**Hand-over note: heavy-lift electric hexacopter**

I visited a contractor that supplies mountain huts and power-line crews. They want a battery-powered six-rotor aircraft for cargo. They would take 60 a year for at least five years, with spares that fit every unit. It is a middle-priced product: they compare offers, but a grounded aircraft costs them more than a dear part.

**Flying**
- Payload 100 kg. The cargo fitting must bear 1,200 N.
- Hover for 50 minutes without cargo, and for 15 minutes with 100 kg.
- No more than 140 kg ready to fly, without cargo.
- It starts and lands in a clearing 5 m square.
- One failed battery must not bring it down.

**Cargo**
- Their hook plate takes four M10 bolts, spaced 66 mm along the aircraft and 70 mm across.
- A box 800 mm long, 500 wide and 400 high must stand underneath on the ground.

**Transport and crew**
- It travels in a van bay 2.4 m long, 1.4 m wide and 1.2 m high.
- Two people make it ready without tools, in gloves.
- Batteries are changed without tools. None may weigh over 10 kg.
- It must refuse to start if anything opened out for flight isn't secured.
- The crew need a remote stop, and a switch on the aircraft that keeps it dead while they work on it. A lost signal must not stop the rotors in flight.

**Environment**
- Outdoors all year, with rain, dust and strong sun.

**Our means**
- We have a general machine, sheet-metal and welding shop. Suppliers cover castings, forgings, extrusions, plastics, rubber, composites, springs, printed parts, coatings and electronics.

The designer's answer:

**What 100 kg asks of six rotors**

I budget 106 kg for the aircraft with batteries. Loaded, that is 206 kg or 2,020 N, so each rotor lifts 337 N in hover. For climb and gusts I want about twice that, and set the peak at 710 N a rotor: 6 × 710 = 4,260 N.

Endurance sets the propeller. I take 11 kW for empty hover on 1,600 mm propellers. Hover power rises as diameter falls, so 1,200 mm ones would need about 14.7 kW and lose a quarter of the flight time.

**Three levels, so the arms can pass**

The rotor centres span 2,824 mm lengthwise and 2,820 mm across. With the propellers, the aircraft covers 4.42 m square.

The van bay is far smaller, so the arms must fold. On a flat frame they would fold into the same strip beside the body and collide. Removable arms would avoid that, but leave six loose arms to carry and connect in gloves.

I therefore set the rotor pairs on three levels, with the arms at 850, 650 and 450 mm. The tail and side arms fold forward and the nose arms fold back, past each other. The blades swing back along their arms. Folded, it is about 2.0 m long, 1.25 m wide and 1.01 m high.

Neighbouring discs overlap by about 80 mm in plan. The corner rotors lean 4° for yaw control, which can lower a disc edge by 800 × sin 4° = 56 mm. At least 144 mm of the 200 mm step remains before the blades flex, and how far they do must be measured. Left and right rotors lean opposite ways, so their yaw moments cancel in hover. A rearward push of 4 × 337 N × sin 4° × sin 37° = 57 N remains, which a nose-down pitch of 1.6° balances. Neighbours turn in opposite directions.

**Frame and landing gear**

Two rails run level at both ends and slope 20° between. They are 70 × 40 × 2.5 mm boxes in 6061, which welds well and comes as stock tube. At 60 frames a year a welding jig pays; a casting tool this size would not.

A 55 × 6 mm spar joins the side arms and carries the cargo block in the middle. Welding weakens the tube, so the windows where the leads enter the spar lie at 86 to 132 mm from the middle, clear of the welds. The 34 mm openings inside the rails can't avoid them. There the moment at full thrust is 710 N × 1.09 m = 774 N m. Over the 8,500 mm³ that is left, this gives 91 MPa. At the ends of the cargo block the moment is larger. With half the cargo's pull at full thrust on each rail, it is at most 710 N × 1.36 m + 1,035 N × 0.27 m = 1,245 N m, or 122 MPa over the whole tube's 10,200 mm³.

Welding softens 6061 to about 110 MPa. The openings would then have a factor of 1.2 instead of the usual 1.5, and the middle would yield. The spar is therefore 7020, which hardens again to about 205 MPa within a month of welding. That gives factors of 2.2 and 1.7, still to be tested. The frame must rest for that month, and its paint must cure unbaked. The paint must also stay whole, because 7020 corrodes more easily beside its welds.

Two places in 6061 stay open. Beside its welds a corner stub bears 710 N × 0.835 m = 593 N m over 7,600 mm³, or 78 MPa: a factor of only 1.4. A 5 mm wall instead of 4 would give 1.7, but isn't in the model yet. At the spar, each rail could see 710 N × 1.41 m over the 7,800 mm³ that the spar's hole leaves, or 128 MPa, more than softened 6061 bears. How much of that the deck frame takes must be worked out before release, and the rails thickened to suit.

The skids are bent 35 × 2 mm tube. They leave 605 mm between them, and the packs' undersides are 510 mm above ground.

**A hinge that stays shut in flight**

A side rotor at peak bends its joint with 710 N × 0.95 m = 675 N m. If the faces bear at the sleeve's top edge, 31.5 mm above the middle, the pull is about 21.4 kN: 11.2 kN on the latch and 10.2 kN on the fold pin, which lies a little further out.

A plain cross pin would lock the arm but leave play that hammers. I use a lever whose hook is a 4° wedge. It draws the faces tight and friction holds it. Its keeper is eccentric and moves 0.6 mm either way to take up wear. A spring plunger drops into the lever only once the hook is home.

The latch's parts are sized for its 11.2 kN. If it bends freely, an 8 mm pivot pin would reach about 850 MPa, and its 42CrMo4, quenched and tempered, yields at 900 MPa. The pin is 10 mm, which halves the stress, (8/10)³ = 0.51, to about 440 MPa. The keeper spans thicker ears: 9.5 mm would give 740 MPa, and its 10.5 mm give 550 MPa. The pull passes beside the lever's web and bends it. A web 11 mm deep would reach 440 MPa, close to the 500 MPa at which 7075 yields. It is 14 mm deep, which leaves the highest stress under the keeper, at about 330 MPa.

Hinges and levers are milled from 7075, for strength without tooling. Disc springs pinch the knuckle, so a half-folded arm stays put. A ball-lock pin holds it when folded.

The arms are 55 × 50 mm carbon tube. At the outer set-screw holes the moment is 710 N × 0.86 m = 611 N m. Over the drilled section's 4,540 mm³ that gives 135 MPa. The stress peaks at the holes' edges, so a drilled tube must be load-tested.

**Motors without gears**

A gearbox would allow a smaller motor but adds wear and oil. I choose direct-drive outrunners, rated 30 N m and 55 N m at peak.

- **Loaded hover:** each arm draws 70 A at 66.6 V. At 1,650 rpm that is at most 27 N m, even if no power were lost. At the cautious 122 kg this limit rises to between 29 and 31 N m, about the rating, so the motor's temperature in loaded hover must be tested.
- **Peak:** 219 A at 59.4 V and 2,400 rpm gives at most 52 N m.

Two 6004 bearings carry each shaft. Lift passes from the bell to the shaft's head, then through the retainer and lower bearing into the carrier. Vanes under the bell's roof draw air through the windings.

**Six batteries, one bus**

Each pack holds 66.6 V × 27 Ah = 1.8 kWh, 10.8 kWh in all. Three packs of double size would have 12.7 kg of cells each, over the hand limit. Six have 6.4 kg each.

The packs work in parallel, each behind its own switch and fuse. With one lost, the other five give 84 A each in loaded hover. Thumb screws hold them. The hooks sit 2 mm off centre, so a reversed pack misses its threads.

The main switch latches. The remote stop and the flight controller open it only by raising two signals together, so a lost signal changes nothing. A latching button on the tail also holds it open during work. In every arm a reed switch and the plunger's switch are in series. All twelve must close before the motors arm.

**What 60 a year means for plastics**

Sixty aircraft need 360 pack cases and 720 pod shells, enough over five years to pay for injection moulds. Each large cover is needed only 60 times, so those are vacuum formed in 2 mm ASA, which stands up to sun. Skid tees and wing stays are sintered nylon, without tools.

**Leads, assembly and service**

The arm leads run inside spar, rails and tubes, drawn through by wires laid in before welding. A loose coil in each arm pays out as it folds. A plug in the hinge lets an arm come off with its own harness.

The frame is welded, drilled and coated. Skids, power deck, avionics and covers follow. Arms are built on the bench, plugged in and pinned, and each keeper is set until its lever shuts tight. Propellers and packs come last. The hatch opens onto the flight controller.

**Check against the brief**

- **Payload 100 kg:** to be tested. The planned thrust is 4,260 N against 2,020 N, but the stubs and rails must be settled and the latch must pass its pull test first.
- **Cargo fitting, 1,200 N:** to be tested, and up to the 2 × 1,035 N = 2,070 N of full thrust. The four M10 threads on 66 × 70 mm are met.
- **50 minutes empty:** missed. At the cautious mass of 122 kg, power rises to 11 kW × (122/106)^1.5 = 13.6 kW, and all 10.8 kWh lasts 48 minutes. At 106 kg it would need 9.2 kWh. On that, 122 kg hovers only 41 minutes, and bigger packs add weight too, so it must slim to 106 kg. Where the 16 kg can come out has still to be worked out. If it can't, would the buyer accept 40 minutes, should a hover test confirm them?
- **15 minutes loaded:** to be tested. The same 9.2 kWh at 28 kW gives about 20. Scaled from 11 kW like the empty figure, a 122 kg aircraft needs 33 kW with its cargo and gets about 17.
- **Mass under 140 kg:** to be weighed. The budget is 106 kg, and a cautious estimate is about 122 kg.
- **5 m clearing:** to be tested. It measures 4.42 m, which leaves only 0.29 m on each side for the pilot. That is too little by hand: satellite positioning (RTK) must steer take-off and landing. Trees round the clearing can hide the satellites, so its fix there and its drift in gusts must be measured.
- **Van bay:** met, about 2.0 × 1.25 × 1.01 m.
- **Cargo box:** met, 605 mm wide and about 495 mm high under the tail pod, with 582 mm from the middle to the front cross tube. The box goes in from the tail.
- **One battery lost:** met on current, 84 A of each pack's 130 A; flight to be tested.
- **Packs under 10 kg:** met by estimate, about 7.5 kg.
- **No tools, gloves:** no tools needed; handling in gloves to be tested. Without packs it weighs up to 122 − 45 = 77 kg, so how two people unload it must be settled.
- **Start lock, and stops that survive a lost signal:** met in the wiring, to be tested. The lock senses the arms. The blades aren't sensed, but swing straight as they turn. The tail button cuts only the motors; the avionics and battery busbar stay live until the packs are unplugged. The buyer must say whether that counts as dead.
- **Rain, dust and sun:** to be tested, as are winter cold and thin mountain air, which both shorten flights.
- **60 a year:** suits the chosen processes. That spares fit every unit is to be tested.
- **Price:** not costed.

Besides the stubs and rails, two weak spots remain. The stop button on the tail lies inside the ring of rotors, so it serves only for work on a still aircraft. To keep people from live rotors, the flight controller opens the main switch whenever it disarms. The latch wedge wears, and its keeper must be reset. The latch also needs a pull test before flight, and a fatigue test, as its sums cover only a single pull.

The model that follows doesn't have the slimming or the thicker stubs yet. Both hold up its release, as do the rails. Only the slimming can be waived, if the hover test shows 40 minutes and the buyer accepts them.

design.py (build123d, millimetres) builds the pieces and their assembly, and ends with product, the parts list, where each made piece names the folder of its shop programs. Its other words: bodies: what moves as one, the first standing still; joins: how the copies of a body hold; joints: a tree, each at 0 in the pose drawn; stops: copies that meet at the end of a range; springs: their two ends; cables: drawn only; order: each copy with the way it comes from, and how far; show: about six seconds of the product at work; carries: the load of its use; yearly: how many are made in a year; spec: the ratings, loads, sizes and flows of such a product; drives: what moves each axis; tools: tool points with their payload; balances: it walks, flies, swims or balances. Part 1 of 4:

FILE: design.py
"""Heavy-lift electric hexacopter, 100 kg payload. The nose points to +x."""
import functools
import math
from collections import namedtuple

from build123d import *


def sin(a): return math.sin(math.radians(a))
def cos(a): return math.cos(math.radians(a))
def tan(a): return math.tan(math.radians(a))


BOTH = (1, -1)
UP, DOWN, FORE, AFT, LEFT, RIGHT = (0, 0, 1), (0, 0, -1), (1, 0, 0), (-1, 0, 0), (0, 1, 0), (0, -1, 0)
PITCH = {3: 0.5, 4: 0.7, 5: 0.8, 6: 1, 8: 1.25, 10: 1.5, 16: 1}
CLEAR = {3: 3.4, 4: 4.5, 5: 5.5, 6: 6.6, 8: 9}
FLAT_WASHERS = {4: (9, 4.3, 0.8), 6: (12, 6.4, 1.6)}  # ISO 7089: outside, inside, thickness
LEAD_IN = 0.5
Drilled = namedtuple("Drilled", "at way d depth kind")  # kind: thru, blind, flat, ream, tap or tap thru

# Main frame
FRAME_L, FRAME_W, MID_Z, DROP, SLOPE = 1490, 680, 650, 400, 20
RAIL_W, RAIL_H, RAIL_WALL = 40, 70, 2.5
RAIL_Y, END_X, KINK_X = (FRAME_W - RAIL_W) / 2, (FRAME_L - RAIL_W) / 2, DROP / 2 / tan(SLOPE)
TAIL_Z, NOSE_Z, SLOPE_L = MID_Z + DROP / 2, MID_Z - DROP / 2, DROP / sin(SLOPE)
TUBE_D, TUBE_BORE, STUB_WALL, SPAR_WALL, WELD_GAP = 55, 50, 4, 6, 0.2
ARM_ANGLE, CORNER_FOLD, CORNER_REACH, SIDE_FOLD, SIDE_REACH, CORNER_ROLL = 37, 102, 733, 460, 950, 4
WINDOW_H, STUB_WINDOW, SPAR_WINDOW, GROMMET_T = 32, (35, 95), (86, 132), 1.5  # cable windows; the spar's are short, and lie outside the soft metal round the welds
SEAT_D, SEAT_PLAY = 54.5, 0.05  # stubs and spar are machined where the hinges grip them

# Subframe that carries the packs
BOX, BOX_WALL, DECK_RAIL_W, DECK_Z, DECK_RAIL_Y, POST_Y = 25, 2, 35, 763, 175, 180
CROSS_X, STRUT_LEAN, BRACE_LEAN, BRACE_W = 595, 34, 36, 20
DECK_UNDER = DECK_Z - BOX
STRUT_RISE, POST_H = DECK_UNDER - NOSE_Z - BOX / 2, TAIL_Z - BOX / 2 - DECK_Z
DECK_RAIL_X = (-CROSS_X - BOX / 2, 430)
CAP_T, POST_WALL, BREATHER_D = 2, 3, 3
STUB_IN = (FRAME_L / 2 - CROSS_X - BOX / 2 - CAP_T) / cos(ARM_ANGLE)
BAR, BAR_L, BAR_X, TAIL_BAR_X, COVER_SCREW_Y = 20, 2 * DECK_RAIL_Y - DECK_RAIL_W, (135, 377), -500, 52
PACK_KEY, THREAD_INSERT, INSERT_SUNK = 2, (10, 6, 10), 4  # both hooks lie that far outboard, so a reversed pack misses its inserts (outside, inside, length)
DECK_SCREW_Y, RIVET_NUT, RIVET_NUT_X = 146, (6, 10, 9, 1), 80  # shank, length, flange, its height
RAIL_HOLE_D = 5  # in the top of each deck rail, beside the packs
CARGO_W, CARGO_L, CARGO_Z, CARGO_HOLE = 90, 100, (-42, -14), (33, 35)  # cargo mount, four M10

# Skids
SKID_D, SKID_WALL, SKID_R, LEG_X, ARCH_Z, ARCH_X, ARCH_LEAN = 35, 2, 80, 600, 351, 237, 29
TAIL_KNEE, NOSE_KNEE = (420, 15), (265, 20)  # height and splay of each leg
SOCKET_D, SOCKET_WALL, SOCKET_L, SOCKET_BOLT = 42, 3.3, 44, 24
TAIL_TIE_Z, NOSE_TIE_Z, TEE_H, TEE_REACH, TEE_SEAT, TEE_BOLT, TEE_BORE = 556, 330, 48, 66, 22, 48, 35.4

# Arm fold
SLEEVE_R, SLEEVE_BORE, SLEEVE_WAY, SHOULDER, INNER_L, OUTER_L, KNUCKLE_L = 31.5, 55.05, 49, 8, 88, 115, 32
PIN_Y, PIN_D, KNUCKLE_R, FORK_H, FORK_GAP, BUSH_D, FOLD_PLAY = 46, 14, 13, 62, 40, 17, 0.05
SPOT_D, WAY_CHAMFER, LEVER_EAR_H, FORK_CREST, TONGUE_CREST = 10, 1, 30, 14, 6.5
STOW_AT, STOW_D, STOW_HOLE, STOW_PLAY, STOW_TIP, STOW_HEAD = (-16.5, -4), 6, 6.2, 0.1, 6, (11, 14)  # from the fold pin: a ball-lock pin through the fork, behind the tooth of a folded arm
TOOTH_TIP, TOOTH_FACE, TOOTH_FILLET = -18, (-12.5, -9), 3.2  # from the fold pin, with the arm folded: the face of the tongue's tooth lies on the fork's floor
ROOT_SOCKET, ROOT_FLANGE, ROOT_PLUG, ROOT_NOSE = (38, 26), (54, 2), (34, 14), (28, 12)  # each arm's connector, in the inner hinge (diameter, length)
SEAT_END, STOW_PULL = SHOULDER + ROOT_FLANGE[1], FORK_H + STOW_TIP + 2
PIN_PLAY, PIN_HEAD, PIN_TIP, PIN_FLOAT = 0.04, 2, 2, 0.2
BUSH_FLANGE, BUSH_L, PIN_KEY = (25, 1.5), 10, (8, 6)
TONGUE = FORK_GAP / 2 - BUSH_FLANGE[1] - FOLD_PLAY
DISC, DISC_CONE = (25, 12.2, 1.5), 0.15  # two nested disc springs, their cone 0.55 when free, squeeze the tongue with 5.7 kN: 17 N m keep a folded arm in place
PIN_END = -FORK_H / 2 - 2 * DISC[2] - DISC_CONE
CLIPS = {10: (7, 14, 0.9)}  # DIN 6799 for each pin: groove, outside, thickness
LUG_L, LUG_Y, LUG_H, LUG_SCREW_Y, LUG_PITCH, SLIT, SLIT_L, BLEND = 32, 42, 24, 36, 16, 3, 46, 10.5
LATCH_Y, EAR_Y, EAR_H, EAR_L, LEVER_H, LEVER_GAP = -43, -53, 44, 24, 18, 18.6
KEEPER_X, KEEPER_Y, KEEPER_D, KEEPER_THROW = -12, -42, 10.5, 0.6  # the keeper is an eccentric: a quarter turn moves it 0.6 along the arm either way, and a nut locks it
KEEPER_AT, KEEPER_JOURNALS, KEEPER_HEAD, KEEPER_KEY, KEEPER_THREAD = (KEEPER_X, KEEPER_Y - KEEPER_THROW), (12, 9), (15, 3), (5, 4), (6, 11)
LEVER_X, LEVER_PIN_D, LEVER_BACK, LEVER_ENDS, LEVER_PLATE, LEVER_SWING = 92, 10, -62, (-33, 141), (30, 4), 8  # the pin's clip slides in past the plate
WEDGE, WEDGE_BITE, TAKE_UP, HOOK_TIP_Y = 4, 0.02, 2, -36  # the hook is a self-locking wedge that draws the joint faces tight; 2 mm further in, it has taken up 0.14 of wear, and the keeper is set anew
CATCH_AT, CATCH_THREAD, CATCH_D, CATCH_STROKE = (18, -45), 8, 5, 5  # an index plunger under the hinge drops into the lever once the hook is home, and only then closes its switch
CATCH_HOLE, CATCH_SHIFT, CATCH_GROOVE = 8, 0.5, (2.5, -20)  # the lever's hole lies outboard, so the plunger never keeps the hook from going in; the switch's lead lies in a groove of the joint face (width, y)
CATCH_LAND_Y = -34  # the lever's inner edge at the catch lies nearer the sleeve than the hook's tip, so the plunger still rests on it when the lever is pressed to its stop
SENSOR_X, SENSOR, SENSOR_MAGNET, MAGNET_SEAT = 4, (2.8, 10), (4, 4), 5  # a reed switch in the outer hinge faces a magnet in the inner one: it closes only on an open arm
SPRING_X, SPRING_D, SPRING_WIRE, SPRING_SEAT, SPRING_PRELOAD = 105, 7, 1, (-30, -53), 7
CORNER_SWING, SIDE_SWING = 140, 90
INNER_LOCK_X, OUTER_LOCK_X, LOCK_HOLE = (-70, -28), (48, 90), 5.1  # set screws reach through the tubes' walls: they clock each sleeve and keep it on
MOUNT_LOCK_X, MOUNT_LOCK_SEAT = -48, 2

# Motor pod, about the rotor axis and the tube's axis
MOUNT_X, MOUNT_R, PAD_W, PAD_Z, MOUNT_LUG, MOUNT_BLEND, MOUNT_SLIT_L = (-62, 35), 32, 90, (33, 42), (43, -14, 10), 3, 41
MOTOR_SCREW, PILOT_D, PILOT_H, MOUNT_SCREW_X, MOUNT_SCREW_Y, NOTCH_W = (22, 38), 50, 2, (-55, -41), 37, 15
COVER_SCREWS = [(-8, sum(PAD_Z) / 2, PAD_W / 2), (-6, -7, MOUNT_LUG[0])]  # x, z, and the y of the mount's face
FLOOR_Z, DISH_D, DISH_Z, CARRIER_D, STATOR_BORE, CARRIER_BORE, BEARING_TUBE_D = 52, 160, (54, 57), 114, 108, 102, 50
STATOR_D, STATOR_Z, TEETH, MAGNETS, AIR_GAP, MAGNET_T, COIL_H = 148, (68, 98), 36, 42, 0.6, 3, 5
BEARING_ID, BEARING_OD, BEARING_W, BEARING_Z, BEARING_SHOULDER = 20, 42, 12, (52, 87), 36  # bearing 6004-2RZ with C3 clearance
FIXED_SEAT, FLOATING_SEAT, JOURNAL, SHAFT_BORE = BEARING_OD - 0.01, BEARING_OD + 0.02, BEARING_ID + 0.01, BEARING_ID - 0.03  # M7 below, G7 above, k5; the shaft is shrunk into the bell
WAVE, WAVE_GAP, WAVE_BITE = (41.5, 36, 0.5), 2, 0.2  # the wave washer under the floating ring, 4 high when free, preloads both bearings
VENT_R, VENT_D, SPACER_D, SPACER_RIB, RETAINER_T, SHAFT_HEAD = 38, 20, 26, (35.4, 2), 6, (30, 4)
BELL_D, BELL_BORE, BELL_Z, BELL_ROOF, BELL_BOSS_D, BELL_BOSS_Z = 168, 162, (59, 113), 108, 68, 101
OUTLETS, OUTLET_D, OUTLET_R, OUTLET_Z = 12, 32, 88.5, (102.5, 107.5)  # air outlets round the bell's rim, each the bite of a disc cutter
VANE_T, VANE_Z, VANE_FILLET = 4, 104.5, 9.5  # the vanes between them draw air up through the windings
HUB_Z, HUB_R, HUB_WAIST_R, HUB_SCREW, STOP_X, STOP_Z = (113, 125), 29, 36, (13, 23), 24, 132
PIVOT_X, PIVOT_D, ROOT_R, NECK_W, ROOT_T, WASHER_T, PLATE_T, PLATE_BOSS = 53, 14, 24, 44, 11, 1, 6, (18, 5)
BLADE_PLAY, SLEEVE_SEATS, DRAG_CORD, DRAG_SEAT = 0.3, (2, 4.5), 3, (21.6, 2.1)  # the screw clamps the sleeve; an O-ring, squeezed 20 %, gives the blade its drag
BLADE_Z = HUB_Z[1] + WASHER_T + ROOT_T / 2
PLATE_Z = BLADE_Z + ROOT_T / 2 + WASHER_T + BLADE_PLAY
PROP_R, BLADE_SWING, PLATE_SLOT = 800, 100, (68, 7)
# radius, leading edge, trailing edge, thickness, pitch angle
BLADE_ROWS = [(96, 21, -21, 10.5, 0), (114, 30, -32, 10, 7), (138, 36, -41, 9.5, 13), (175, 41, -47, 9, 17), (225, 43, -51, 8.5, 18),
              (285, 43, -50, 8, 17), (360, 43, -46, 7, 15), (450, 42, -39, 6, 13), (550, 41, -29, 5, 12), (650, 39, -19, 4, 11),
              (730, 33, -15, 3.2, 10), (775, 24, -15, 2.6, 9), (PROP_R, 16, -16, 2.2, 9)]
# height, nose, half width of the pod cover
POD_ROWS, POD_REAR, POD_HIP, POD_WALL = [(-41, 83, 61), (-12, 111, 90), (40, 111, 93), (57.5, 87.5, 85)], -41, 12, 2.5
DRAFT, POD_BOSS_L, POD_VENTS, POD_VENT_W, POD_VENT_Y, POD_RIBS, POD_RIB = 1, 17, (30, 44, 58), 8, 22, (2, 18), (3, 3)
POD_PANEL, POD_PANEL_DEPTH, POD_PANEL_R = [(-14, 2), (48, 2), (54, 32), (-24, 24)], 2.5, 1.5  # sunk into each flank
POD_FILLET, CREASE_R = POD_WALL / 2, 3  # in the shell's inside corners, and inside the creases between its facets
SHUT_OFF = 3  # the mould's halves shut on each other in the pod's open top, its open rear and its vents, so those edges lean that much
POD_LIP = 1.5  # under the bell, the rim ends in an upright land

# Speed controller, on the clockwise side of the tube
ESC_X, ESC_L, ESC_H, ESC_Y, ESC_DEPTH, ESC_WALL, ESC_R = -188, 184, 84, -52, 36, 2.5, 9
FIN_H, FIN_PITCH, FIN_GAP, FIN_X, FINS, BAND_X, BAND_T = 8, 7, 4, -4, 12, (-55, -12), 17
ESC_LID_T, ESC_SCREW, STRAP_W, STRAP_T, STRAP_GAP, STRAP_BORE, STRAP_LUG = 1.5, (48, 36.5), 12, 3.5, 1, 55.1, 9.8
ESC_LID_SCREW, ESC_CORNER, ESC_STUD = (85.5, 35.5), (80, 30), (32, -68, 9, 4)  # stud: x, y, diameter, height
LIMITER, PEG_D = (6, 4.3, 60), 4.8  # the strap's screws seat on metal spacers after drawing it 0.3; the bracket's peg stands in a hole of the tube
BRACKET_WALL, BRACKET_RIBS, BRACKET_PITCH = 3, 6, 12
BRACKET_FILLET, BRACKET_CORED = BRACKET_WALL / 2, 1  # round the roots of ribs and saddles; the saddles are cored that far into the plate
LID_GROOVES, LID_GROOVE = (62, 70, 78), (60, 3, 0.6)  # across each end of the lid: length, width, depth
ESC_BOARD, ESC_WINDOW, ESC_SOCKET_Y, ESC_SOCKET_X = (156, 60, 1.6), (28, 48), -69, (-5, 6)
ESC_ROWS, ESC_POLES, ESC_PLUG, ESC_BOOT = {"arm": 7, "motor": -7}, (0, -14, 14), (13, 46, 8), 8  # each plug's row beside the socket's middle, and the heights of its leads

# Battery packs
PACK_L, PACK_W, PACK_PITCH, PACK_X, PACK_Z, PACK_WALL, PACK_LID_T = 220, 103, 104, 256, (510, 763), 2.2, 3
RIB_H, RIB_W, RIB_PITCH, END_RIBS, SIDE_RIBS, CASE_DRAFT = 2.3, 11, 20, 3, 9, 0.5
CASE_FILLET = PACK_WALL / 2  # in the inside corners of floor, ribs and flutes
FLUTE, PORT, PORT_BOSS = (97, 38.5), (103.5, 45), (11, 9)  # corner flutes under the lid's screws
INSERT_D, INSERT_L, INSERT_FLANGE = 5.6, 8, (8, 1)  # set with heat from below, so the pack's weight bears on the flange; its 6.3 knurl is drawn at the hole's size
CASE_H, GASKET_T, GASKET_GAP, GASKET_WINDOW = PACK_Z[1] - PACK_Z[0] - PACK_LID_T, 2, 1.4, (186, 86, 4)
RIM_Z = CASE_H - GASKET_GAP
CELLS, BMS, CELL_PAD_T, SOCKET_Z, PLUG = (180, 84, 216.5), (100, 70, 16), 11, 70, (34, 18)
BMS_X, PACK_SWITCH, PACK_SWITCH_X = 30, (50, 70, 16), -50  # both lie on the cells
CELL_R, CELL_COLLAR, COLLAR_R, COLLAR_GRIP, COLLAR_Z = 4, (189.6, 94, 5), 1, 0.5, (115, 195)
CELLS_Z = (CASE_H + PACK_WALL - CELLS[2] - BMS[2]) / 2
HOOK_W, HOOK_H, HOOK_L, HOOK_NOTCH = 18, 14, 62, 24
HOOK_WELL, HOOK_RELIEF, HOOK_TENON, TENON_PLAY = 15, 7.5, (20, 26, 2), 0.1  # a tenon (from, to, depth) locates each hook in the lid; hooks and bars are drilled after welding
HOOK_SEAT, HOOK_THREAD, THUMB_HEAD, THUMB_WAIST, THUMB_THREAD, THUMB_TIP = 8, 3, 14, 4.5, 8, 3  # captive screws, whose tips lead the pack to its place

# Covers: corners of each facet body on the left side, inside the wall
SKIN, SEAL_WASHER_T, SEAL_WASHER_FREE, COVER_GAP, TAB = 2, 1, 1.2, 0.5, (24, 10)
NOSE_BODIES = [
    [(328, 198, 763), (466, 201, 763), (470, 190, 763), (316, 203, 560), (462, 253, 680), (527, 201, 680), (466, 260, 560), (535, 207, 560)],
    [(391, 190, 755), (470, 198, 755), (402, 166, 800), (454, 168, 800)]]
NOSE_HORN = [(401, 84, 796), (455, 84, 796), (401, 167, 796), (455, 169, 796), (410, 103, 820), (446, 103, 820), (410, 146, 820), (446, 149, 820)]
NOSE_STRIP = [(473, 155, 762), (473, 186, 762), (530, 155, 679), (530, 196, 679), (531, 155, 600), (531, 196, 600), (466, 143, 762), (466, 193, 762), (524, 143, 679), (524, 204, 679), (525, 143, 600), (525, 204, 600)]
NOSE_BROW = [(457, 86, 799), (457, 163, 799), (471, 57, 759), (471, 186, 759), (448, 83, 799), (448, 166, 799), (448, 49, 759), (448, 193, 759)]
NOSE_SILL = [(467.5, 75, 769), (471, 75, 759), (450, 75, 769), (450, 75, 759)]
NOSE_REAR, NOSE_CHIN, NOSE_JAW = 334, 579, (657, 465)
TAIL_BODIES = [
    [(-350, 199, 763), (-458, 199, 763), (-346, 247, 690), (-440, 247, 690), (-462, 222, 690), (-343, 250, 630), (-442, 250, 630), (-465, 224, 630)],
    [(-396, 192, 755), (-458, 194, 755), (-410, 165, 803), (-455, 165, 803)]]
TAIL_HORN = [(-409, 84, 799), (-455, 84, 799), (-409, 167, 799), (-455, 167, 799), (-423, 103, 823), (-449, 103, 823), (-423, 151, 823), (-449, 151, 823), (-453, 101, 820), (-453, 153, 820)]
TAIL_FRONT, TAIL_CHEEK_Z = -360, 650
VENT, VENT_Y, VENT_X = (28, 13), 65, (427, -432)
DECK_BODIES = [[(-445, 159, 798), (-560, 159, 798), (-442, 162, 750), (-563, 162, 750)],
               [(-604, 157, 833), (-596, 157, 833), (-520, 160, 790), (-517, 162.5, 750), (-608, 162.5, 750)]]
DECK_FRONT, DECK_TOP = -463, 798
SADDLE_BODIES = [[(180, 199, 763), (183, 247, 700), (186, 250, 640)], [(121, 197, 760), (117, 184, 782)], [(104, 164, 775), (102, 162, 786), (100, 160, 788)]]  # the last is the coaming under the hatch
SADDLE_EAR, SADDLE_HEM, SADDLE_SKIRT, SADDLE_HATCH = 166, 652, [(166, 749.5), (132, 744, 10), (100, 705, 10), (88, 652)], (98, 158)
LID_BODIES = [[(114, 178, 775), (102, 161.5, 800), (99, 158.5, 802)], [(88, 143, 801), (48, 96, 826)], [(47, 95, 815), (45, 93, 851), (43, 91, 853)]]
LID_Z, LID_SCREW = (786, 802), (93, 149)
LEDGE_Z, COAMING_Z, HATCH_SEAL, HATCH_SEAL_W = 784, 790, (228, 354, 3), 10  # the hatch's rim presses the foam by a third
WING_BODY = [(-700, 192, 812), (-792, 187, 807.5), (-803, 186.5, 803), (-808, 186, 794), (-805, 186, 783), (-798, 186.5, 775), (-700, 192, 733)]
WING_FRONT = -714
STAY_Y, STAY_SCREW_Z, STAY_WALL = (154, 196), (788, 804), 3
STAY_SIDE = [(-714, 812), (-608, 812), (-608, 781), (-690, 781, 6), (-699, 757, 6), (-605, 701), (-550, 679, 60), (-485, 677), (-485, 647), (-535, 650, 60), (-605, 673), (-714, 737)]
WEB, WEB_AT, WEB_SLOPE = (105, 2 * STAY_Y[0] + 10, 4), (-575, 676), 22
POD_TOP, POD_TOP_SLOPE, POD_FRONT, POD_SCREW = (-500, 653), 3, -436, (-497, 118)
roof = lambda x, y, sunk=0: (x, y, POD_TOP[1] + (x - POD_TOP[0]) * tan(POD_TOP_SLOPE) - sunk)
TAIL_POD_BODY = [roof(-420, 144), roof(-596, 122), (-622, 113, 617), (-624, 110, 615), (-626, 101, 536), (-622, 106, 531), (-560, 122, 513), (-420, 152, 509), roof(-420, 146, 2), roof(-596, 124, 2)]
CHEEK_TIP, CHEEK_SPLAY, CHEEK_LEAN = (-420, 155, 494), 7, 2
cheek = lambda x, z, sunk=0: (x, CHEEK_TIP[1] + (x - CHEEK_TIP[0]) * tan(CHEEK_SPLAY) - (z - CHEEK_TIP[2]) * tan(CHEEK_LEAN) - sunk, z)
TAIL_CHEEK = [cheek(-420, 494), cheek(-420, 646), cheek(-534, 639), cheek(-534, 514), cheek(-556, 644, 10), cheek(-556, 517, 17), cheek(-534, 647, 5),
              cheek(-420, 494, 10), cheek(-420, 512, 38), cheek(-420, 650, 35), cheek(-420, 654, 5)]
STOP_AT, STOP_HOLE = (-480, 590), 16.5  # on the tail pod's left cheek
TIE_SLEEVE, COLLAR_D, COLLAR_Y = (40, 2.3, 404), 68, (238, 270)

# Electrics under the saddle
AVIONICS, POWER_DECK, POWER_EAR, POWER_DROP = (204, 366, 2), (242, 312, 5), 10, 45
AVIONICS_Z, POWER_Z = DECK_Z + RIVET_NUT[3] + AVIONICS[2], DECK_Z - BAR - POWER_DROP
UNDER_POWER = POWER_Z - POWER_DECK[2]  # all plus terminals lie on the insulating deck, all minus terminals under it
BUS_W, BUS_T, BUS_EDGE, BUS_FIX_Y, FUSE_RAIL_W, LANE = 12, 10, 1, 80, 18, 20  # every lead has a lane and a terminal of its own
FUSE_PITCH, FUSE_TAGS, FUSE_BODY = 42, (56, 12.7, 1.6), (17.5, 26)  # BS 88-4 fuse, size LET
BATTERY_X, LOAD_X, FUSED_X, MINUS_X = FUSE_PITCH, -FUSE_PITCH, -2 * FUSE_PITCH, 63
ARM_LANES = [(2, 6.5), (3, 2.5), (4, 1.5), (-5, -1.5), (-4, -2.5), (-3, -6.5)]  # plus and minus of each arm
PACK_LANES = [(-5, -5.5), (2, -0.5), (6, 4.5), (-6, -4.5), (-2, 0.5), (5, 5.5)]  # and of each pack
LINE_LANE, RING_LANE, GUARD_LANE, GUARD = 7, 3.5, PACK_LANES[4][0], (14, 2)  # a rubber guard covers the load bar where a pack's lead crosses it
LUG_T, LUG_D, LUG_REACH, RING_T, RING_REACH, LINE_FUSE_REACH = 2, 9, 22, 1, 14, 36
LUG_Z, SPRING_WASHER = LUG_D / 2 + 0.2, (14, 6.4, 1.5)  # DIN 6796, pressed flat
CLAMP_X, CLAMP, CLAMP_SEAT, CLAMP_BOLTS = 111, (8, 294, 9), 7.4, (-142, -70, 0, 70, 142)  # at both ends of the deck, above and below, a rest and a clamp grip every heavy lead
REST_H = BUS_T + FUSE_TAGS[2] + LUG_Z
SWITCH, SWITCH_BODY_L, SWITCH_H, SWITCH_LEAD_X, SWITCH_MINUS = (BATTERY_X - LOAD_X + BUS_W, 56, 4), 68, 18, (-15, 30), (21, 20)
PILLAR_L, COVER_PILLAR, MINUS_PILLAR_Y, NOTCH = 30, (21, 70), 146, 9.5
BUS_COVER, MINUS_COVER = [(119, 153, POWER_Z - 13), (117, 151, POWER_Z + PILLAR_L)], [(27, 153, UNDER_POWER + 13), (25, 151, UNDER_POWER - PILLAR_L)]
COVER_PORTS, COVER_PORT_D = [(-8, LINE_LANE * LANE), (-8, -LINE_LANE * LANE), *[(x, 0) for x in SWITCH_LEAD_X]], 10
COVER_VENTS, COVER_VENT_D = [(x, k * LANE) for x in (-63, 63) for k in range(-6, 7, 2)], 6
BOARD, BOARD_R, BOARD_X, BOARD_HOLE, BOARD_LIFT, SOCKET_PITCH = (66, 200, 1.6), 3, 58, (18, 76), 8, 16
SOCKET_PEG = (3, 5.7, 2.35)  # holes for the pegs of a four-pole Micro-Fit socket: diameter, from the edge, from its middle
BOARD_SOCKETS = {"converter 1": (-33, 58), "converter 2": (-33, -58), "supply 1": (-15, 30), "supply 2": (-15, -30), "drives": (-15, 10), "signals": (-15, -10),
                 "main switch": (10, 100), "radar": (-5, 100), "lamp": (10, -100), "radio": (-5, -100),
                 **{name: (33, SOCKET_PITCH * (k - 5.5)) for k, name in enumerate(("pack 1", "arm 6", "pack 4", "arm 5", "arm 4", "pack 2", "pack 5", "arm 3", "arm 2", "pack 6", "arm 1", "pack 3"))}}
FC, DAMPER, DAMPER_AT = (44.3, 94.5, 17.3), (10, 12), (15, 40)  # flight controller carrier, 94.5 x 44.3
TRAY_T, DAMPER_NECK = 4, 7  # controller and steel tray, 240 g on four mounts of 0.45 N/mm, swing at 14 Hz: under the rotors' 21 to 28 Hz and the blades' 42 to 57
CONVERTER, CONVERTER_FOOT, CONVERTER_AT, CONVERTER_HOLE, FC_FOOT = (46, 48, 20), (46, 70, 3), (-75, 50), 29, 2
CLINCH = {3: (4.2, 6.3, 1.5), 4: (5.4, 7.9, 2)}  # self-clinching nuts and pillars: hole, body, height
MAST_AT, PILLAR_H, DIPOLE = (-8, -78), 35, (80, 20, 1)
NOSE_PLATE, RADAR_Z, LAMP_Z, UNIT_HOLE = (130, 150, 3), -60, -125, 40


# ---------------------------------------------------------------- features
def outline(points):
    """A closed sketch through (u, v) or (u, v, corner radius)."""
    if sum(a[0] * b[1] - a[1] * b[0] for a, b in zip(points, points[1:] + points[:1])) < 0:
        points = points[::-1]
    with BuildSketch() as sketch:
        Polygon(*[p[:2] for p in points], align=None)
        for p in points:
            if len(p) > 2:
                fillet(sketch.vertices().sort_by_distance((p[0], p[1], 0))[0], p[2])
    return sketch.sketch


def rect(u0, u1, v0, v1, r=0):
    with BuildSketch() as sketch:
        with Locations(((u0 + u1) / 2, (v0 + v1) / 2)):
            RectangleRounded(abs(u1 - u0), abs(v1 - v0), r) if r else Rectangle(abs(u1 - u0), abs(v1 - v0))
    return sketch.sketch


def discs(d, *centres):
    with BuildSketch() as sketch:
        with Locations(*(centres or [(0, 0)])):
            Circle(d / 2)
    return sketch.sketch


def slots(length, width, turn, *centres):
    with BuildSketch() as sketch:
        with Locations(*centres):
            SlotOverall(length, width, rotation=turn)
    return sketch.sketch


def pad(sketch, axis, a, b, mode=Mode.ADD):
    """Extrudes a sketch from a to b along x (sketch in y, z), y (x, z) or z (x, y)."""
    plane, way = {"x": (Plane.YZ.offset(a), FORE), "y": (Plane.XZ.offset(-a), LEFT), "z": (Plane.XY.offset(a), UP)}[axis]
    return extrude([plane * face for face in sketch.faces()], b - a, dir=way, mode=mode)


def cut(sketch, axis, a, b):
    pad(sketch, axis, a, b, Mode.SUBTRACT)


def spin(points, mode=Mode.ADD, plane=Plane.XY):
    """Revolves a profile of (radius, height) about the plane's normal."""
    revolve(plane * (Plane.XZ * outline(points).face()), Axis(plane.origin, plane.z_dir), mode=mode)


def drill(holes):
    for at, way, d, depth, kind in holes:
        if kind == "tap":
            core, deep = (d - PITCH[d]) / 2, depth + 3 * PITCH[d]
            profile = [(d / 2, 0), (d / 2, depth), (core, depth), (core, deep), (0, deep + core / tan(59))]
        else:
            profile = [(d / 2, 0), (d / 2, depth), (0, depth + (d / 2 / tan(59) if kind == "blind" else 0))]
        spin([(0, 0), *profile], Mode.SUBTRACT, Plane(at, z_dir=way))


def ring(outer, inner, z0, z1, edge=0):
    """Profile of a ring, with its outer edges broken."""
    r = outer / 2
    rim = [(r - edge, z0), (r, z0 + edge), (r, z1 - edge), (r - edge, z1)] if edge else [(r, z0), (r, z1)]
    return [(inner / 2, z0), *rim, (inner / 2, z1)]


def four(u, v):
    return [(a * u, b * v) for a in BOTH for b in BOTH]


def blended(radius, lugs, blend):
    """Section of a sleeve with lugs (y0, y1, z0, z1), blended where they meet it."""
    with BuildSketch() as sketch:
        Circle(radius)
        for lug in lugs:
            add(rect(*lug))
        fillet([v for v in sketch.vertices() if abs(math.hypot(v.X, v.Y) - radius) < 1e-4 and len([e for e in sketch.edges().filter_by(GeomType.LINE) if e.distance_to(v) < 1e-4])], blend)
    return sketch.sketch


# ---------------------------------------------------------------- frame
Sawn = namedtuple("Sawn", "w h wall x0 x1 start end")  # h 0: round tube; each end has a mitre and a bevel
SQUARE = (0, 0)
SLOPE_RAIL = Sawn(RAIL_W, RAIL_H, RAIL_WALL, -SLOPE_L / 2, SLOPE_L / 2, (0, -SLOPE / 2), (0, -SLOPE / 2))
RAIL_END = {side: Sawn(RAIL_W, RAIL_H, RAIL_WALL, 0, END_X - KINK_X, (-45 * side, 0), (0, SLOPE / 2)) for side in BOTH}
END_RAIL = Sawn(RAIL_W, RAIL_H, RAIL_WALL, -RAIL_Y, RAIL_Y, (-45, 0), (45, 0))
STUB = Sawn(TUBE_D, 0, STUB_WALL, -STUB_IN, CORNER_FOLD - SEAT_END, (-ARM_ANGLE, 0), SQUARE)
SPAR = Sawn(TUBE_D, 0, SPAR_WALL, SEAT_END - SIDE_FOLD, SIDE_FOLD - SEAT_END, SQUARE, SQUARE)
CROSS_BAR = Sawn(BOX, BOX, BOX_WALL, RAIL_W / 2 - RAIL_Y, RAIL_Y - RAIL_W / 2, SQUARE, SQUARE)
DECK_RAIL = Sawn(DECK_RAIL_W, BOX, BOX_WALL, *DECK_RAIL_X, SQUARE, SQUARE)
TAIL_POST = Sawn(BOX, BOX, POST_WALL, 0, POST_H, SQUARE, SQUARE)
TAIL_BRACE = Sawn(BOX, BRACE_W, BOX_WALL, 0, (POST_H - BRACE_W / 2 / sin(BRACE_LEAN)) / cos(BRACE_LEAN), (0, BRACE_LEAN), (0, BRACE_LEAN - 90))
NOSE_STRUT = Sawn(BOX, BOX, BOX_WALL, 0, STRUT_RISE / cos(STRUT_LEAN), (0, STRUT_LEAN), (0, STRUT_LEAN))
SPAR_POST = Sawn(BOX, BOX, POST_WALL, 23, DECK_UNDER - MID_Z, SQUARE, SQUARE)
LEG_SOCKET = Sawn(SOCKET_D, 0, SOCKET_WALL, 0, SOCKET_L, SQUARE, SQUARE)
SKID_TIE = Sawn(SKID_D, 0, SKID_WALL, TEE_SEAT - RAIL_Y, RAIL_Y - TEE_SEAT, SQUARE, SQUARE)
SLEEVE = Sawn(TIE_SLEEVE[0], 0, TIE_SLEEVE[1], -TIE_SLEEVE[2] / 2, TIE_SLEEVE[2] / 2, SQUARE, SQUARE)
POST_HOLES = [Drilled((z - DECK_Z, side * BOX / 2, 0), (0, -side, 0), 3.3, POST_WALL + 1, "thru") for z in STAY_SCREW_Z for side in BOTH]
SOCKET_HOLES = [Drilled((SOCKET_BOLT, 0, SOCKET_D / 2), DOWN, CLEAR[6], SOCKET_D, "thru")]
TIE_HOLES = [Drilled((side * (RAIL_Y - TEE_BOLT), 0, SKID_D / 2), DOWN, CLEAR[5], SKID_D, "thru") for side in BOTH]
BAR_HOLES = ([Drilled((y, -PACK_KEY, 0), DOWN, THREAD_INSERT[0], BAR, "tap thru") for y in (-PACK_PITCH, 0, PACK_PITCH)]
             + [Drilled((side * y, 0, 0), DOWN, 5, BAR, "tap thru") for y in (COVER_SCREW_Y, DECK_SCREW_Y) for side in BOTH])
TAIL_BAR_HOLES = [Drilled((y, 0, 0), DOWN, 5, BAR, "tap thru") for y in (-PACK_PITCH, 0, PACK_PITCH)]
DECK_RAIL_HOLES = [Drilled((side * x, 0, BOX / 2), DOWN, d, BOX_WALL + 1, "thru") for x, d in ((RIVET_NUT_X, RIVET_NUT[0]), (PACK_X, RAIL_HOLE_D)) for side in BOTH]
CARGO_HOLES = [Drilled((x, y, CARGO_Z[0]), UP, 10, CARGO_Z[1] - CARGO_Z[0], "tap thru") for x, y in four(*CARGO_HOLE)]


def breather(s):
    """Vents a closed member for welding, and drains it"""
    return [Drilled(((s.x0 + s.x1) / 2, 0, -s.h / 2), UP, BREATHER_D, s.wall + 1, "thru")]


def sawn(s):
    """A length of tube along x with its two saw cuts."""
    with BuildSketch() as section:
        if s.h:
            Rectangle(s.w, s.h)
            Rectangle(s.w - 2 * s.wall, s.h - 2 * s.wall, mode=Mode.SUBTRACT)
        else:
            Circle(s.w / 2)
            Circle(s.w / 2 - s.wall, mode=Mode.SUBTRACT)
    pad(section.sketch, "x", s.x0 - 60, s.x1 + 60)
    for x, (mitre, bevel), keep in ((s.x0, s.start, Keep.TOP), (s.x1, s.end, Keep.BOTTOM)):
        split(bisect_by=Plane((x, 0, 0), z_dir=(1, -tan(mitre), -tan(bevel))), keep=keep)


def stub_seat(corner, heading):
    """The slanted seat of a corner stub."""
    with Locations(Plane(corner, z_dir=(cos(heading), sin(heading), 0))):
        Cylinder(TUBE_D / 2 + WELD_GAP / 2, 300, mode=Mode.SUBTRACT)


def seat_profile(s):
    """The machined end of a stub or of the spar: (radius, x), from the end inward."""
    r, start = (SEAT_D - SEAT_PLAY) / 2, s.x1 + SEAT_END - INNER_L - 1
    return [(r - LEAD_IN, s.x1), (r, s.x1 - LEAD_IN), (r, start), (TUBE_D / 2 + 1, start - 2)]


def seat_holes(s, ends=(1,)):
    return [Drilled((end * (s.x1 + SEAT_END + x), 0, TUBE_D / 2), DOWN, LOCK_HOLE, TUBE_D, "thru") for end in ends for x in INNER_LOCK_X]


def hinge_seats(s, ends=(1,)):
    for end in ends:
        spin([*seat_profile(s), (TUBE_D / 2 + 1, s.x1)], Mode.SUBTRACT, Plane((0, 0, 0), z_dir=(end, 0, 0)))
    drill(seat_holes(s, ends))


def plain_tube(s, holes=()):
    with BuildPart() as tube:
        sawn(s)
        drill(holes)
    return tube.part


def make_slope_rail():
    with BuildPart() as rail:
        sawn(SLOPE_RAIL)
        cut(discs(TUBE_D + WELD_GAP), "y", -RAIL_W, RAIL_W)
    return rail.part


def make_left_rail_end():
    with BuildPart() as rail:
        sawn(RAIL_END[1])
        stub_seat((-RAIL_W / 2, RAIL_W / 2, 0), -ARM_ANGLE)
    return rail.part


def make_right_rail_end():
    with BuildPart() as rail:
        add(mirror(make_left_rail_end(), Plane.XZ, mode=Mode.PRIVATE))
    return rail.part


def make_end_rail():
    with BuildPart() as rail:
        sawn(END_RAIL)
        for side in BOTH:
            stub_seat((side * FRAME_W / 2, RAIL_W / 2, 0), 90 - side * ARM_ANGLE)
        drill(breather(END_RAIL))
    return rail.part


def make_stub():
    with BuildPart() as stub:
        sawn(STUB)
        cut(slots(STUB_WINDOW[1] - STUB_WINDOW[0], WINDOW_H, 0, (-sum(STUB_WINDOW) / 2, 0)), "y", -TUBE_D, 0)
        hinge_seats(STUB)
    return stub.part


def make_stub_cap():
    with BuildPart() as cap:
        with BuildSketch():
            Ellipse(TUBE_D / 2 / cos(ARM_ANGLE), TUBE_D / 2)
        extrude(amount=CAP_T)
    return cap.part


def make_spar():
    with BuildPart() as spar:
        sawn(SPAR)
        cut(discs(WINDOW_H + 2, (RAIL_Y, 0), (-RAIL_Y, 0)), "y", -TUBE_D, TUBE_D)
        cut(slots(SPAR_WINDOW[1] - SPAR_WINDOW[0], WINDOW_H, 0, *[(side * sum(SPAR_WINDOW) / 2, 0) for side in BOTH]), "y", -TUBE_D, TUBE_D)
        hinge_seats(SPAR, BOTH)
    return spar.part


def make_grommet():  # edging strip in a window of the spar
    length = SPAR_WINDOW[1] - SPAR_WINDOW[0]
    with BuildPart() as grommet:
        spin(ring(TUBE_D + 2, TUBE_D - 2 * SPAR_WALL - 2, -length, length), plane=Plane.YZ)
        pad(slots(length - 0.1, WINDOW_H - 0.1, 0, (0, 0)), "y", 0, TUBE_D, Mode.INTERSECT)
        cut(slots(length - 2 * GROMMET_T, WINDOW_H - 2 * GROMMET_T, 0, (0, 0)), "y", 0, TUBE_D)
    return grommet.part


def make_cross_bar(): return plain_tube(CROSS_BAR, breather(CROSS_BAR))
def make_deck_rail(): return plain_tube(DECK_RAIL, DECK_RAIL_HOLES)
def make_tail_post(): return plain_tube(TAIL_POST, POST_HOLES)
def make_tail_brace(): return plain_tube(TAIL_BRACE, breather(TAIL_BRACE))
def make_nose_strut(): return plain_tube(NOSE_STRUT, breather(NOSE_STRUT))
def make_leg_socket(): return plain_tube(LEG_SOCKET, SOCKET_HOLES)
def make_skid_tie(): return plain_tube(SKID_TIE, TIE_HOLES)
def make_tie_sleeve(): return plain_tube(SLEEVE)


def make_spar_post():
    with BuildPart() as post:
        sawn(SPAR_POST)
        cut(discs(TUBE_D), "y", -BOX, BOX)
        drill(breather(SPAR_POST))
    return post.part


def square_bar(holes):
    with BuildPart() as bar:
        pad(rect(-BAR / 2, BAR / 2, -BAR, 0), "x", -BAR_L / 2, BAR_L / 2)
        drill(holes)
    return bar.part


def make_pack_bar(): return square_bar(BAR_HOLES)
def make_tail_bar(): return square_bar(TAIL_BAR_HOLES)


def make_cargo_mount():
    with BuildPart() as mount:
        pad(rect(-CARGO_W / 2, CARGO_W / 2, *CARGO_Z), "y", -CARGO_L / 2, CARGO_L / 2)
        cut(discs(TUBE_D), "y", -CARGO_L, CARGO_L)
        drill(CARGO_HOLES)
    return mount.part


# ---------------------------------------------------------------- skids
def skid_path():
    """Corners (x, z) of the skid's centre line, from the tail socket to the nose socket."""
    low = SKID_D / 2
    heel = ARCH_X + (ARCH_Z - low) * tan(ARCH_LEAN)
    leg = lambda top, knee, splay: [(LEG_X, top - RAIL_H / 2), (LEG_X, knee), (LEG_X + (knee - low) * tan(splay), low), (heel, low), (ARCH_X, ARCH_Z)]
    return [(-x, z) for x, z in leg(TAIL_Z, *TAIL_KNEE)] + leg(NOSE_Z, *NOSE_KNEE)[::-1]


LEG_HOLES = [(-LEG_X, TAIL_Z - RAIL_H / 2 - SOCKET_BOLT, 6), (-LEG_X, TAIL_TIE_Z, 5), (LEG_X, NOSE_TIE_Z, 5), (LEG_X, NOSE_Z - RAIL_H / 2 - SOCKET_BOLT, 6)]


def make_skid():
    corners = skid_path()
    with BuildPart() as skid:
        with BuildLine(Plane.XZ) as path:
            FilletPolyline(*corners, radius=SKID_R)
        with BuildSketch(Plane.XY.offset(corners[0][1])):
            with Locations((corners[0][0], 0)):
                Circle(SKID_D / 2)
                Circle(SKID_D / 2 - SKID_WALL, mode=Mode.SUBTRACT)
        sweep(path=path.wire())
        drill([Drilled((x - SKID_D / 2, 0, z), FORE, CLEAR[m], SKID_D, "thru") for x, z, m in LEG_HOLES])
    return skid.part


def make_tee():
    with BuildPart() as tee:
        spin(ring(SOCKET_D + 1, 0, -TEE_H / 2, TEE_H / 2, 1))
        pad(discs(SOCKET_D), "y", 0, TEE_REACH)
        pad(discs(14), "x", -SOCKET_D / 2 - 1.5, SOCKET_D / 2 + 1.5)
        pad(discs(14, (0, TEE_BOLT)), "z", -SOCKET_D / 2 - 1.5, SOCKET_D / 2 + 1.5)
        cut(discs(TEE_BORE), "z", -TEE_H, TEE_H)
        cut(discs(TEE_BORE), "y", TEE_SEAT - 0.3, TEE_REACH)
        cut(discs(CLEAR[5]), "x", -SOCKET_D, SOCKET_D)
        cut(discs(CLEAR[5], (0, TEE_BOLT)), "z", -SOCKET_D, SOCKET_D)
    return tee.part


# ---------------------------------------------------------------- arm fold: x along the arm from the joint face, the knuckle at +y
def lug_holes(end):
    way = math.copysign(1, end)
    xs = [end - way * (LUG_L / 2 + k * LUG_PITCH / 2) for k in BOTH]
    return [Drilled((x, LUG_SCREW_Y, LUG_H / 2), DOWN, CLEAR[5], LUG_H / 2, "thru") for x in xs] + [Drilled((x, LUG_SCREW_Y, -LUG_H / 2), UP, 5, LUG_H / 2, "tap thru") for x in xs]


def lock_holes(xs):
    return [Drilled((x, 0, side * (SLEEVE_R + 1)), (0, 0, -side), 5, SLEEVE_R - TUBE_D / 2 + 2, "tap thru") for side in BOTH for x in xs]


EAR_T = (EAR_H - LEVER_GAP) / 2
BUSH_HOLE = Drilled((0, PIN_Y, FORK_H / 2), DOWN, BUSH_D, FORK_H, "ream")
KEEPER_HOLES = [Drilled((*KEEPER_AT, EAR_H / 2), DOWN, d, depth, "ream") for d, depth in zip(KEEPER_JOURNALS, (EAR_T, EAR_H))]
STOW_HOLES = [Drilled((STOW_AT[0], PIN_Y + STOW_AT[1], side * FORK_H / 2), (0, 0, -side), STOW_HOLE, (FORK_H - FORK_GAP) / 2, "thru") for side in BOTH]
INNER_HOLES = [*lug_holes(-INNER_L), BUSH_HOLE, *KEEPER_HOLES, *STOW_HOLES, Drilled((-SENSOR_X, -SLEEVE_R, 0), LEFT, SENSOR_MAGNET[0] + 0.1, MAGNET_SEAT, "flat"), *lock_holes(INNER_LOCK_X)]
OUTER_HOLES = lug_holes(OUTER_L) + [Drilled((0, PIN_Y, TONGUE), DOWN, PIN_D, 2 * TONGUE, "ream"), Drilled((LEVER_X, LATCH_Y, LEVER_EAR_H / 2), DOWN, LEVER_PIN_D, LEVER_EAR_H, "ream"),
                                    Drilled((SPRING_X, -SLEEVE_R, 0), LEFT, SPRING_D + 0.5, SPRING_SEAT[0] + SLEEVE_R, "flat"),
                                    Drilled((SENSOR_X, -SLEEVE_R, 0), LEFT, SENSOR[0] + 0.1, SLEEVE_R - SLEEVE_WAY / 2 + 0.5, "thru"), *lock_holes(OUTER_LOCK_X)]
INNER_MOUTHS = {1: [BUSH_HOLE, KEEPER_HOLES[0]], -1: [BUSH_HOLE, KEEPER_HOLES[1]]}  # the holes that have a lead-in above, and below
OUTER_MOUTHS = {side: OUTER_HOLES[4:6] for side in BOTH}
CATCH_HOLES = [Drilled((*CATCH_AT, side * EAR_H / 2), (0, 0, -side), CATCH_THREAD, EAR_T, "tap thru") for side in BOTH]  # in both ears: the hinge is turned over for the other hand
CLAMP_LUG = (0, LUG_Y, -LUG_H / 2, LUG_H / 2)


def knuckle_plan(way, crest):
    """Plan of a knuckle whose sleeve lies toward way, along x."""
    top, under = PIN_Y + KNUCKLE_R, PIN_Y - KNUCKLE_R
    return outline([(0, 0), (0, under), (-way * KNUCKLE_R, under, 10), (-way * KNUCKLE_R, top, KNUCKLE_R), (way * crest, top, KNUCKLE_R),
                    (way * (KNUCKLE_L - 4), SLEEVE_R, 5.5), (way * KNUCKLE_L, SLEEVE_R), (way * KNUCKLE_L, 0)])

def tongue_plan(swing):
    """The knuckle with the tooth that ends a fold of that many degrees."""
    floor, back, heel = SLEEVE_R - PIN_Y, STOW_AT[1] - STOW_D / 2 - STOW_PLAY, TOOTH_FACE[1]
    ramp = math.degrees(math.atan2(floor, heel) + math.acos((KNUCKLE_R - 0.1) / math.hypot(heel, floor)))
    folded = [(0, back), (TOOTH_TIP, back), *[(x, floor) for x in TOOTH_FACE], ((KNUCKLE_R - 0.1) * cos(ramp), (KNUCKLE_R - 0.1) * sin(ramp))]
    opened = Location((0, PIN_Y), -swing)
    with BuildSketch() as plan:
        add(knuckle_plan(1, TONGUE_CREST))
        add(opened * outline(folded))
        fillet(plan.vertices().sort_by_distance((opened * Pos(-math.sqrt(KNUCKLE_R ** 2 - back ** 2), back)).position)[0], TOOTH_FILLET)
    return plan.sketch


def sleeve_cuts(end, bore):
    """Bore, shoulder, lead-in and slit of a hinge half whose free end lies at end."""
    way, length, r = math.copysign(1, end), abs(end), bore / 2
    spin([(0, 0), (SLEEVE_WAY / 2 + WAY_CHAMFER, 0), (SLEEVE_WAY / 2, WAY_CHAMFER), (SLEEVE_WAY / 2, SHOULDER), (r, SHOULDER), (r, length - LEAD_IN), (r + LEAD_IN, length), (0, length)], Mode.SUBTRACT, Plane((0, 0, 0), z_dir=(way, 0, 0)))
    cut(slots(2 * SLIT_L, SLIT, 0, (end, 0)), "y", 0, LUG_Y)
    cut(discs(SPOT_D, *[h.at[:2] for h in lug_holes(end)[:2]]), "z", LUG_H / 2, SLEEVE_R)


def lead_ins(mouths):
    for side, holes in mouths.items():
        for h in holes:
            spin([(0, 0), (h.d / 2 + LEAD_IN, 0), (0, h.d / 2 + LEAD_IN)], Mode.SUBTRACT, Plane((*h.at[:2], side * h.at[2]), z_dir=(0, 0, -side)))


def make_inner_hinge():
    with BuildPart() as hinge:
        pad(blended(SLEEVE_R, [CLAMP_LUG], BLEND), "x", -INNER_L, -KNUCKLE_L)
        cut(rect(LUG_L - INNER_L, -KNUCKLE_L, -FORK_H, FORK_H), "y", SLEEVE_R, LUG_Y)
        pad(blended(SLEEVE_R, [(EAR_Y, 0, -EAR_H / 2, EAR_H / 2)], BLEND), "x", -KNUCKLE_L, 0)
        pad(knuckle_plan(-1, FORK_CREST), "z", -FORK_H / 2, FORK_H / 2)
        cut(rect(-KNUCKLE_L, KNUCKLE_L, -FORK_GAP / 2, FORK_GAP / 2), "y", SLEEVE_R, 2 * PIN_Y)
        cut(rect(-KNUCKLE_L, 0, -LEVER_GAP / 2, LEVER_GAP / 2), "y", EAR_Y, -SLEEVE_R)
        cut(rect(-KNUCKLE_L, -EAR_L, -EAR_H, EAR_H), "y", EAR_Y, -SLEEVE_R)
        sleeve_cuts(-INNER_L, SEAT_D)
        drill(INNER_HOLES)
        lead_ins(INNER_MOUTHS)
    return hinge.part


def arm_hinge(swing):
    ear, (groove, groove_y) = LEVER_EAR_H / 2, CATCH_GROOVE
    with BuildPart() as hinge:
        pad(blended(SLEEVE_R, [CLAMP_LUG, (EAR_Y + 2, 0, -ear, ear)], BLEND), "x", KNUCKLE_L, OUTER_L)
        cut(rect(KNUCKLE_L, OUTER_L - LUG_L, -FORK_H, FORK_H), "y", SLEEVE_R, LUG_Y)
        pad(blended(SLEEVE_R, [(EAR_Y, 0, -EAR_H / 2, EAR_H / 2), (0, SLEEVE_R, -TONGUE, TONGUE)], BLEND), "x", 0, KNUCKLE_L)
        pad(tongue_plan(swing), "z", -TONGUE, TONGUE)
        cut(rect(0, OUTER_L, -LEVER_GAP / 2, LEVER_GAP / 2), "y", EAR_Y, -SLEEVE_R)
        cut(rect(KNUCKLE_L, LEVER_X - 10, -EAR_H, EAR_H), "y", EAR_Y, -SLEEVE_R)
        sleeve_cuts(OUTER_L, SLEEVE_BORE)
        cut(rect(0, groove, groove_y - groove / 2, groove_y + groove / 2), "z", -SLEEVE_R, SLEEVE_R)
        drill(OUTER_HOLES + CATCH_HOLES)
        lead_ins(OUTER_MOUTHS)
    return hinge.part


def make_outer_hinge(): return arm_hinge(CORNER_SWING)
def make_side_hinge(): return arm_hinge(SIDE_SWING)


HEEL_X = OUTER_L - 1
HEEL_Y = LATCH_Y + (-SLEEVE_R - LATCH_Y - (HEEL_X - LEVER_X) * sin(LEVER_SWING)) / cos(LEVER_SWING)
LEVER_HOLES = [Drilled((LEVER_X, LATCH_Y, LEVER_H / 2), DOWN, LEVER_PIN_D, LEVER_H, "ream"), Drilled((SPRING_X, HEEL_Y, 0), RIGHT, SPRING_D + 0.5, HEEL_Y - SPRING_SEAT[1], "flat"),
               Drilled((CATCH_AT[0], CATCH_AT[1] - CATCH_SHIFT, LEVER_H / 2), DOWN, CATCH_HOLE, LEVER_H, "thru")]


def make_latch_lever():
    r, belly, (head, tail) = (KEEPER_D - PIN_PLAY) / 2, LEVER_BACK + 14, LEVER_ENDS
    seat, finger = KEEPER_Y - r - TAKE_UP, KEEPER_X + r + 0.7
    wedge = lambda y: KEEPER_X - (r - WEDGE_BITE) / cos(WEDGE) - (y - KEEPER_Y) * tan(WEDGE)
    with BuildPart() as lever:
        pad(outline([(wedge(HOOK_TIP_Y), HOOK_TIP_Y, 1), (wedge(HOOK_TIP_Y) - 4, HOOK_TIP_Y, 1), (head + 3, LATCH_Y - 6, 4), (head + 3, LEVER_BACK), (tail - 7, LEVER_BACK), (tail - 7, LEVER_BACK + 8, 2),
                     (HEEL_X + 6, belly + 2, 6), (HEEL_X, HEEL_Y), (LEVER_X - 8, HEEL_Y, 5), (LEVER_X - 18, belly, 6), (CATCH_AT[0] + 16, belly, 6), (CATCH_AT[0] + 8, CATCH_LAND_Y, 4),
                     (finger, CATCH_LAND_Y, 1), (finger, seat, 3.5), (wedge(seat), seat, 3.5)]), "z", -LEVER_H / 2, LEVER_H / 2)
        pad(slots(tail - head, LEVER_PLATE[0], 0, ((head + tail) / 2, 0)), "y", LEVER_BACK, LEVER_BACK + LEVER_PLATE[1])
        drill(LEVER_HOLES)
    return lever.part


# The pin's head bears on the upper bush, which slides in its ear: the disc springs pinch the tongue between both flanges and against the lower ear
BUSH_R, PIN_R, PIN_NECK = (BUSH_D - 0.02) / 2, (PIN_D - PIN_PLAY) / 2, TONGUE + BUSH_L
FOLD_BUSH = [(PIN_D / 2, 0), (BUSH_FLANGE[0] / 2, 0), (BUSH_FLANGE[0] / 2, BUSH_FLANGE[1]), (BUSH_R, BUSH_FLANGE[1]), (BUSH_R, BUSH_L - 0.3), (BUSH_R - 0.3, BUSH_L), (PIN_D / 2, BUSH_L)]
FOLD_PIN = [(0, PIN_END), (DISC[1] / 2 - 0.1, PIN_END), (DISC[1] / 2 - 0.1, 0.5 - FORK_H / 2), (PIN_R, 1.5 - FORK_H / 2), (PIN_R, PIN_NECK), (BUSH_R - 0.1, PIN_NECK), (BUSH_R - 0.1, FORK_H / 2 - LEAD_IN), (BUSH_R - 0.1 - LEAD_IN, FORK_H / 2), (0, FORK_H / 2)]
FOLD_PIN_HOLES = [Drilled((0, 0, PIN_END), UP, 8, 16, "tap"), Drilled((0, 0, FORK_H / 2), DOWN, PIN_KEY[0], PIN_KEY[1] + 1, "blind")]
Pin = namedtuple("Pin", "x y d grip")
LEVER_PIN = Pin(LEVER_X, LATCH_Y, LEVER_PIN_D, LEVER_EAR_H)
KEEPER_R, KEEPER_CAM, KEEPER_END = [(d - PIN_PLAY) / 2 for d in KEEPER_JOURNALS], (0.1 - EAR_T, 0.1 - EAR_T - LEVER_GAP), 1 - EAR_H - KEEPER_THREAD[1]
KEEPER_PIN = [(0, KEEPER_END), (KEEPER_THREAD[0] / 2 - LEAD_IN, KEEPER_END), (KEEPER_THREAD[0] / 2, KEEPER_END + LEAD_IN), (KEEPER_THREAD[0] / 2, 1 - EAR_H), (KEEPER_R[1] - LEAD_IN, 1 - EAR_H), (KEEPER_R[1], 1 + LEAD_IN - EAR_H),
              (KEEPER_R[1], KEEPER_CAM[1]), (KEEPER_R[0], KEEPER_CAM[1]), (KEEPER_R[0], 0), (KEEPER_HEAD[0] / 2, 0), (KEEPER_HEAD[0] / 2, KEEPER_HEAD[1] - LEAD_IN), (KEEPER_HEAD[0] / 2 - LEAD_IN, KEEPER_HEAD[1]), (0, KEEPER_HEAD[1])]
KEEPER_KEY_HOLE = Drilled((0, 0, KEEPER_HEAD[1]), DOWN, KEEPER_KEY[0], KEEPER_KEY[1] + 1, "blind")


def pin_profile(pin):
    """A headed pin with the groove for its clip, from its tip to its head, which bears on z = 0."""
    groove, _, clip_t = CLIPS[pin.d]
    r, head, top = (pin.d - PIN_PLAY) / 2, pin.d / 2 + PIN_HEAD, -pin.grip - PIN_FLOAT
    low = top - clip_t - 0.05
    return [(0, low - PIN_TIP), (r - LEAD_IN, low - PIN_TIP), (r, low - PIN_TIP + LEAD_IN), (r, low), (groove / 2, low), (groove / 2, top), (r, top), (r, 0),
            (head, 0), (head, PIN_HEAD - LEAD_IN), (head - LEAD_IN, PIN_HEAD), (0, PIN_HEAD)]


def turned(profile, holes=()):
    with BuildPart() as piece:
        spin(profile)
        drill(holes)
    return piece.part


def key_socket(size, top):
    with BuildSketch() as key:
        RegularPolygon(size[0] / 2 + 0.05, 6, major_radius=False)
    cut(key.sketch, "z", top - size[1], top)


def make_fold_pin():
    with BuildPart() as pin:
        spin(FOLD_PIN)
        drill(FOLD_PIN_HOLES)
        key_socket(PIN_KEY, FORK_H / 2)
    return pin.part


def make_keeper_pin():
    """Its head bears on z = 0, and its eccentric stands toward +x."""
    with BuildPart() as pin:
        spin(KEEPER_PIN)
        spin(ring(KEEPER_HEAD[0], KEEPER_D - PIN_PLAY, *KEEPER_CAM[::-1]), Mode.SUBTRACT, Plane((KEEPER_THROW, 0, 0)))
        drill([KEEPER_KEY_HOLE])
        key_socket(KEEPER_KEY, KEEPER_HEAD[1])
    return pin.part


def make_stow_pin():  # without the two balls that keep it in
    r, end, (head, high) = STOW_D / 2 - 0.02, -FORK_H - STOW_TIP, STOW_HEAD
    return turned([(0, end), (r - LEAD_IN, end), (r, end + LEAD_IN), (r, 0), (head / 2, 0), (head / 2, 3), (r + 0.5, 5), (r + 0.5, high - 6), (head / 2, high - 4), (head / 2, high - 2), (2, high - 2), (2, high), (0, high)])


def root_nose(grip=0):
    """Round, with a flat for a key."""
    r = ROOT_NOSE[0] / 2 + grip
    with BuildSketch() as nose:
        Circle(r)
        add(rect(r - 3, r, -r, r), mode=Mode.SUBTRACT)
    return nose.sketch


def make_root_socket():  # its flange lies between the stub's end and the inner hinge's shoulder, at z = 0
    with BuildPart() as socket:
        spin(ring(ROOT_SOCKET[0], 0, -ROOT_SOCKET[1], 0, 1))
        spin(ring(ROOT_FLANGE[0], 0, -ROOT_FLANGE[1], 0))
        cut(root_nose(), "z", -ROOT_NOSE[1], 0)
    return socket.part


def make_root_plug():
    with BuildPart() as plug:
        spin(ring(ROOT_PLUG[0], 0, 0, ROOT_PLUG[1], 1))
        pad(root_nose(0.03), "z", -ROOT_NOSE[1], 0)
    return plug.part


def make_catch_body():
    r, stem, length = CATCH_THREAD / 2, 1.55, EAR_T - 0.7
    return turned([(stem, -4), (7, -4), (7, 0), (r, 0), (r, length), (CATCH_D / 2 + 0.03, length), (CATCH_D / 2 + 0.03, 2), (stem, 2)])


def make_catch_pin():
    r, step, tip = CATCH_D / 2, 2 + CATCH_STROKE, EAR_T + CATCH_STROKE
    return turned([(0, -13), (7, -13), (9, -11), (9, -9), (6, -7), (6, -4), (1.5, -4), (1.5, step), (r, step), (r, tip - LEAD_IN), (r - LEAD_IN, tip), (0, tip)])


def make_fold_bush(): return turned(FOLD_BUSH)
def make_disc_spring(): return turned([(DISC[1] / 2, 0), (DISC[0] / 2, DISC_CONE), (DISC[0] / 2, DISC_CONE + DISC[2]), (DISC[1] / 2, DISC[2])])
def make_lock_sensor(): return turned(ring(SENSOR[0], 0, 0, SENSOR[1]))
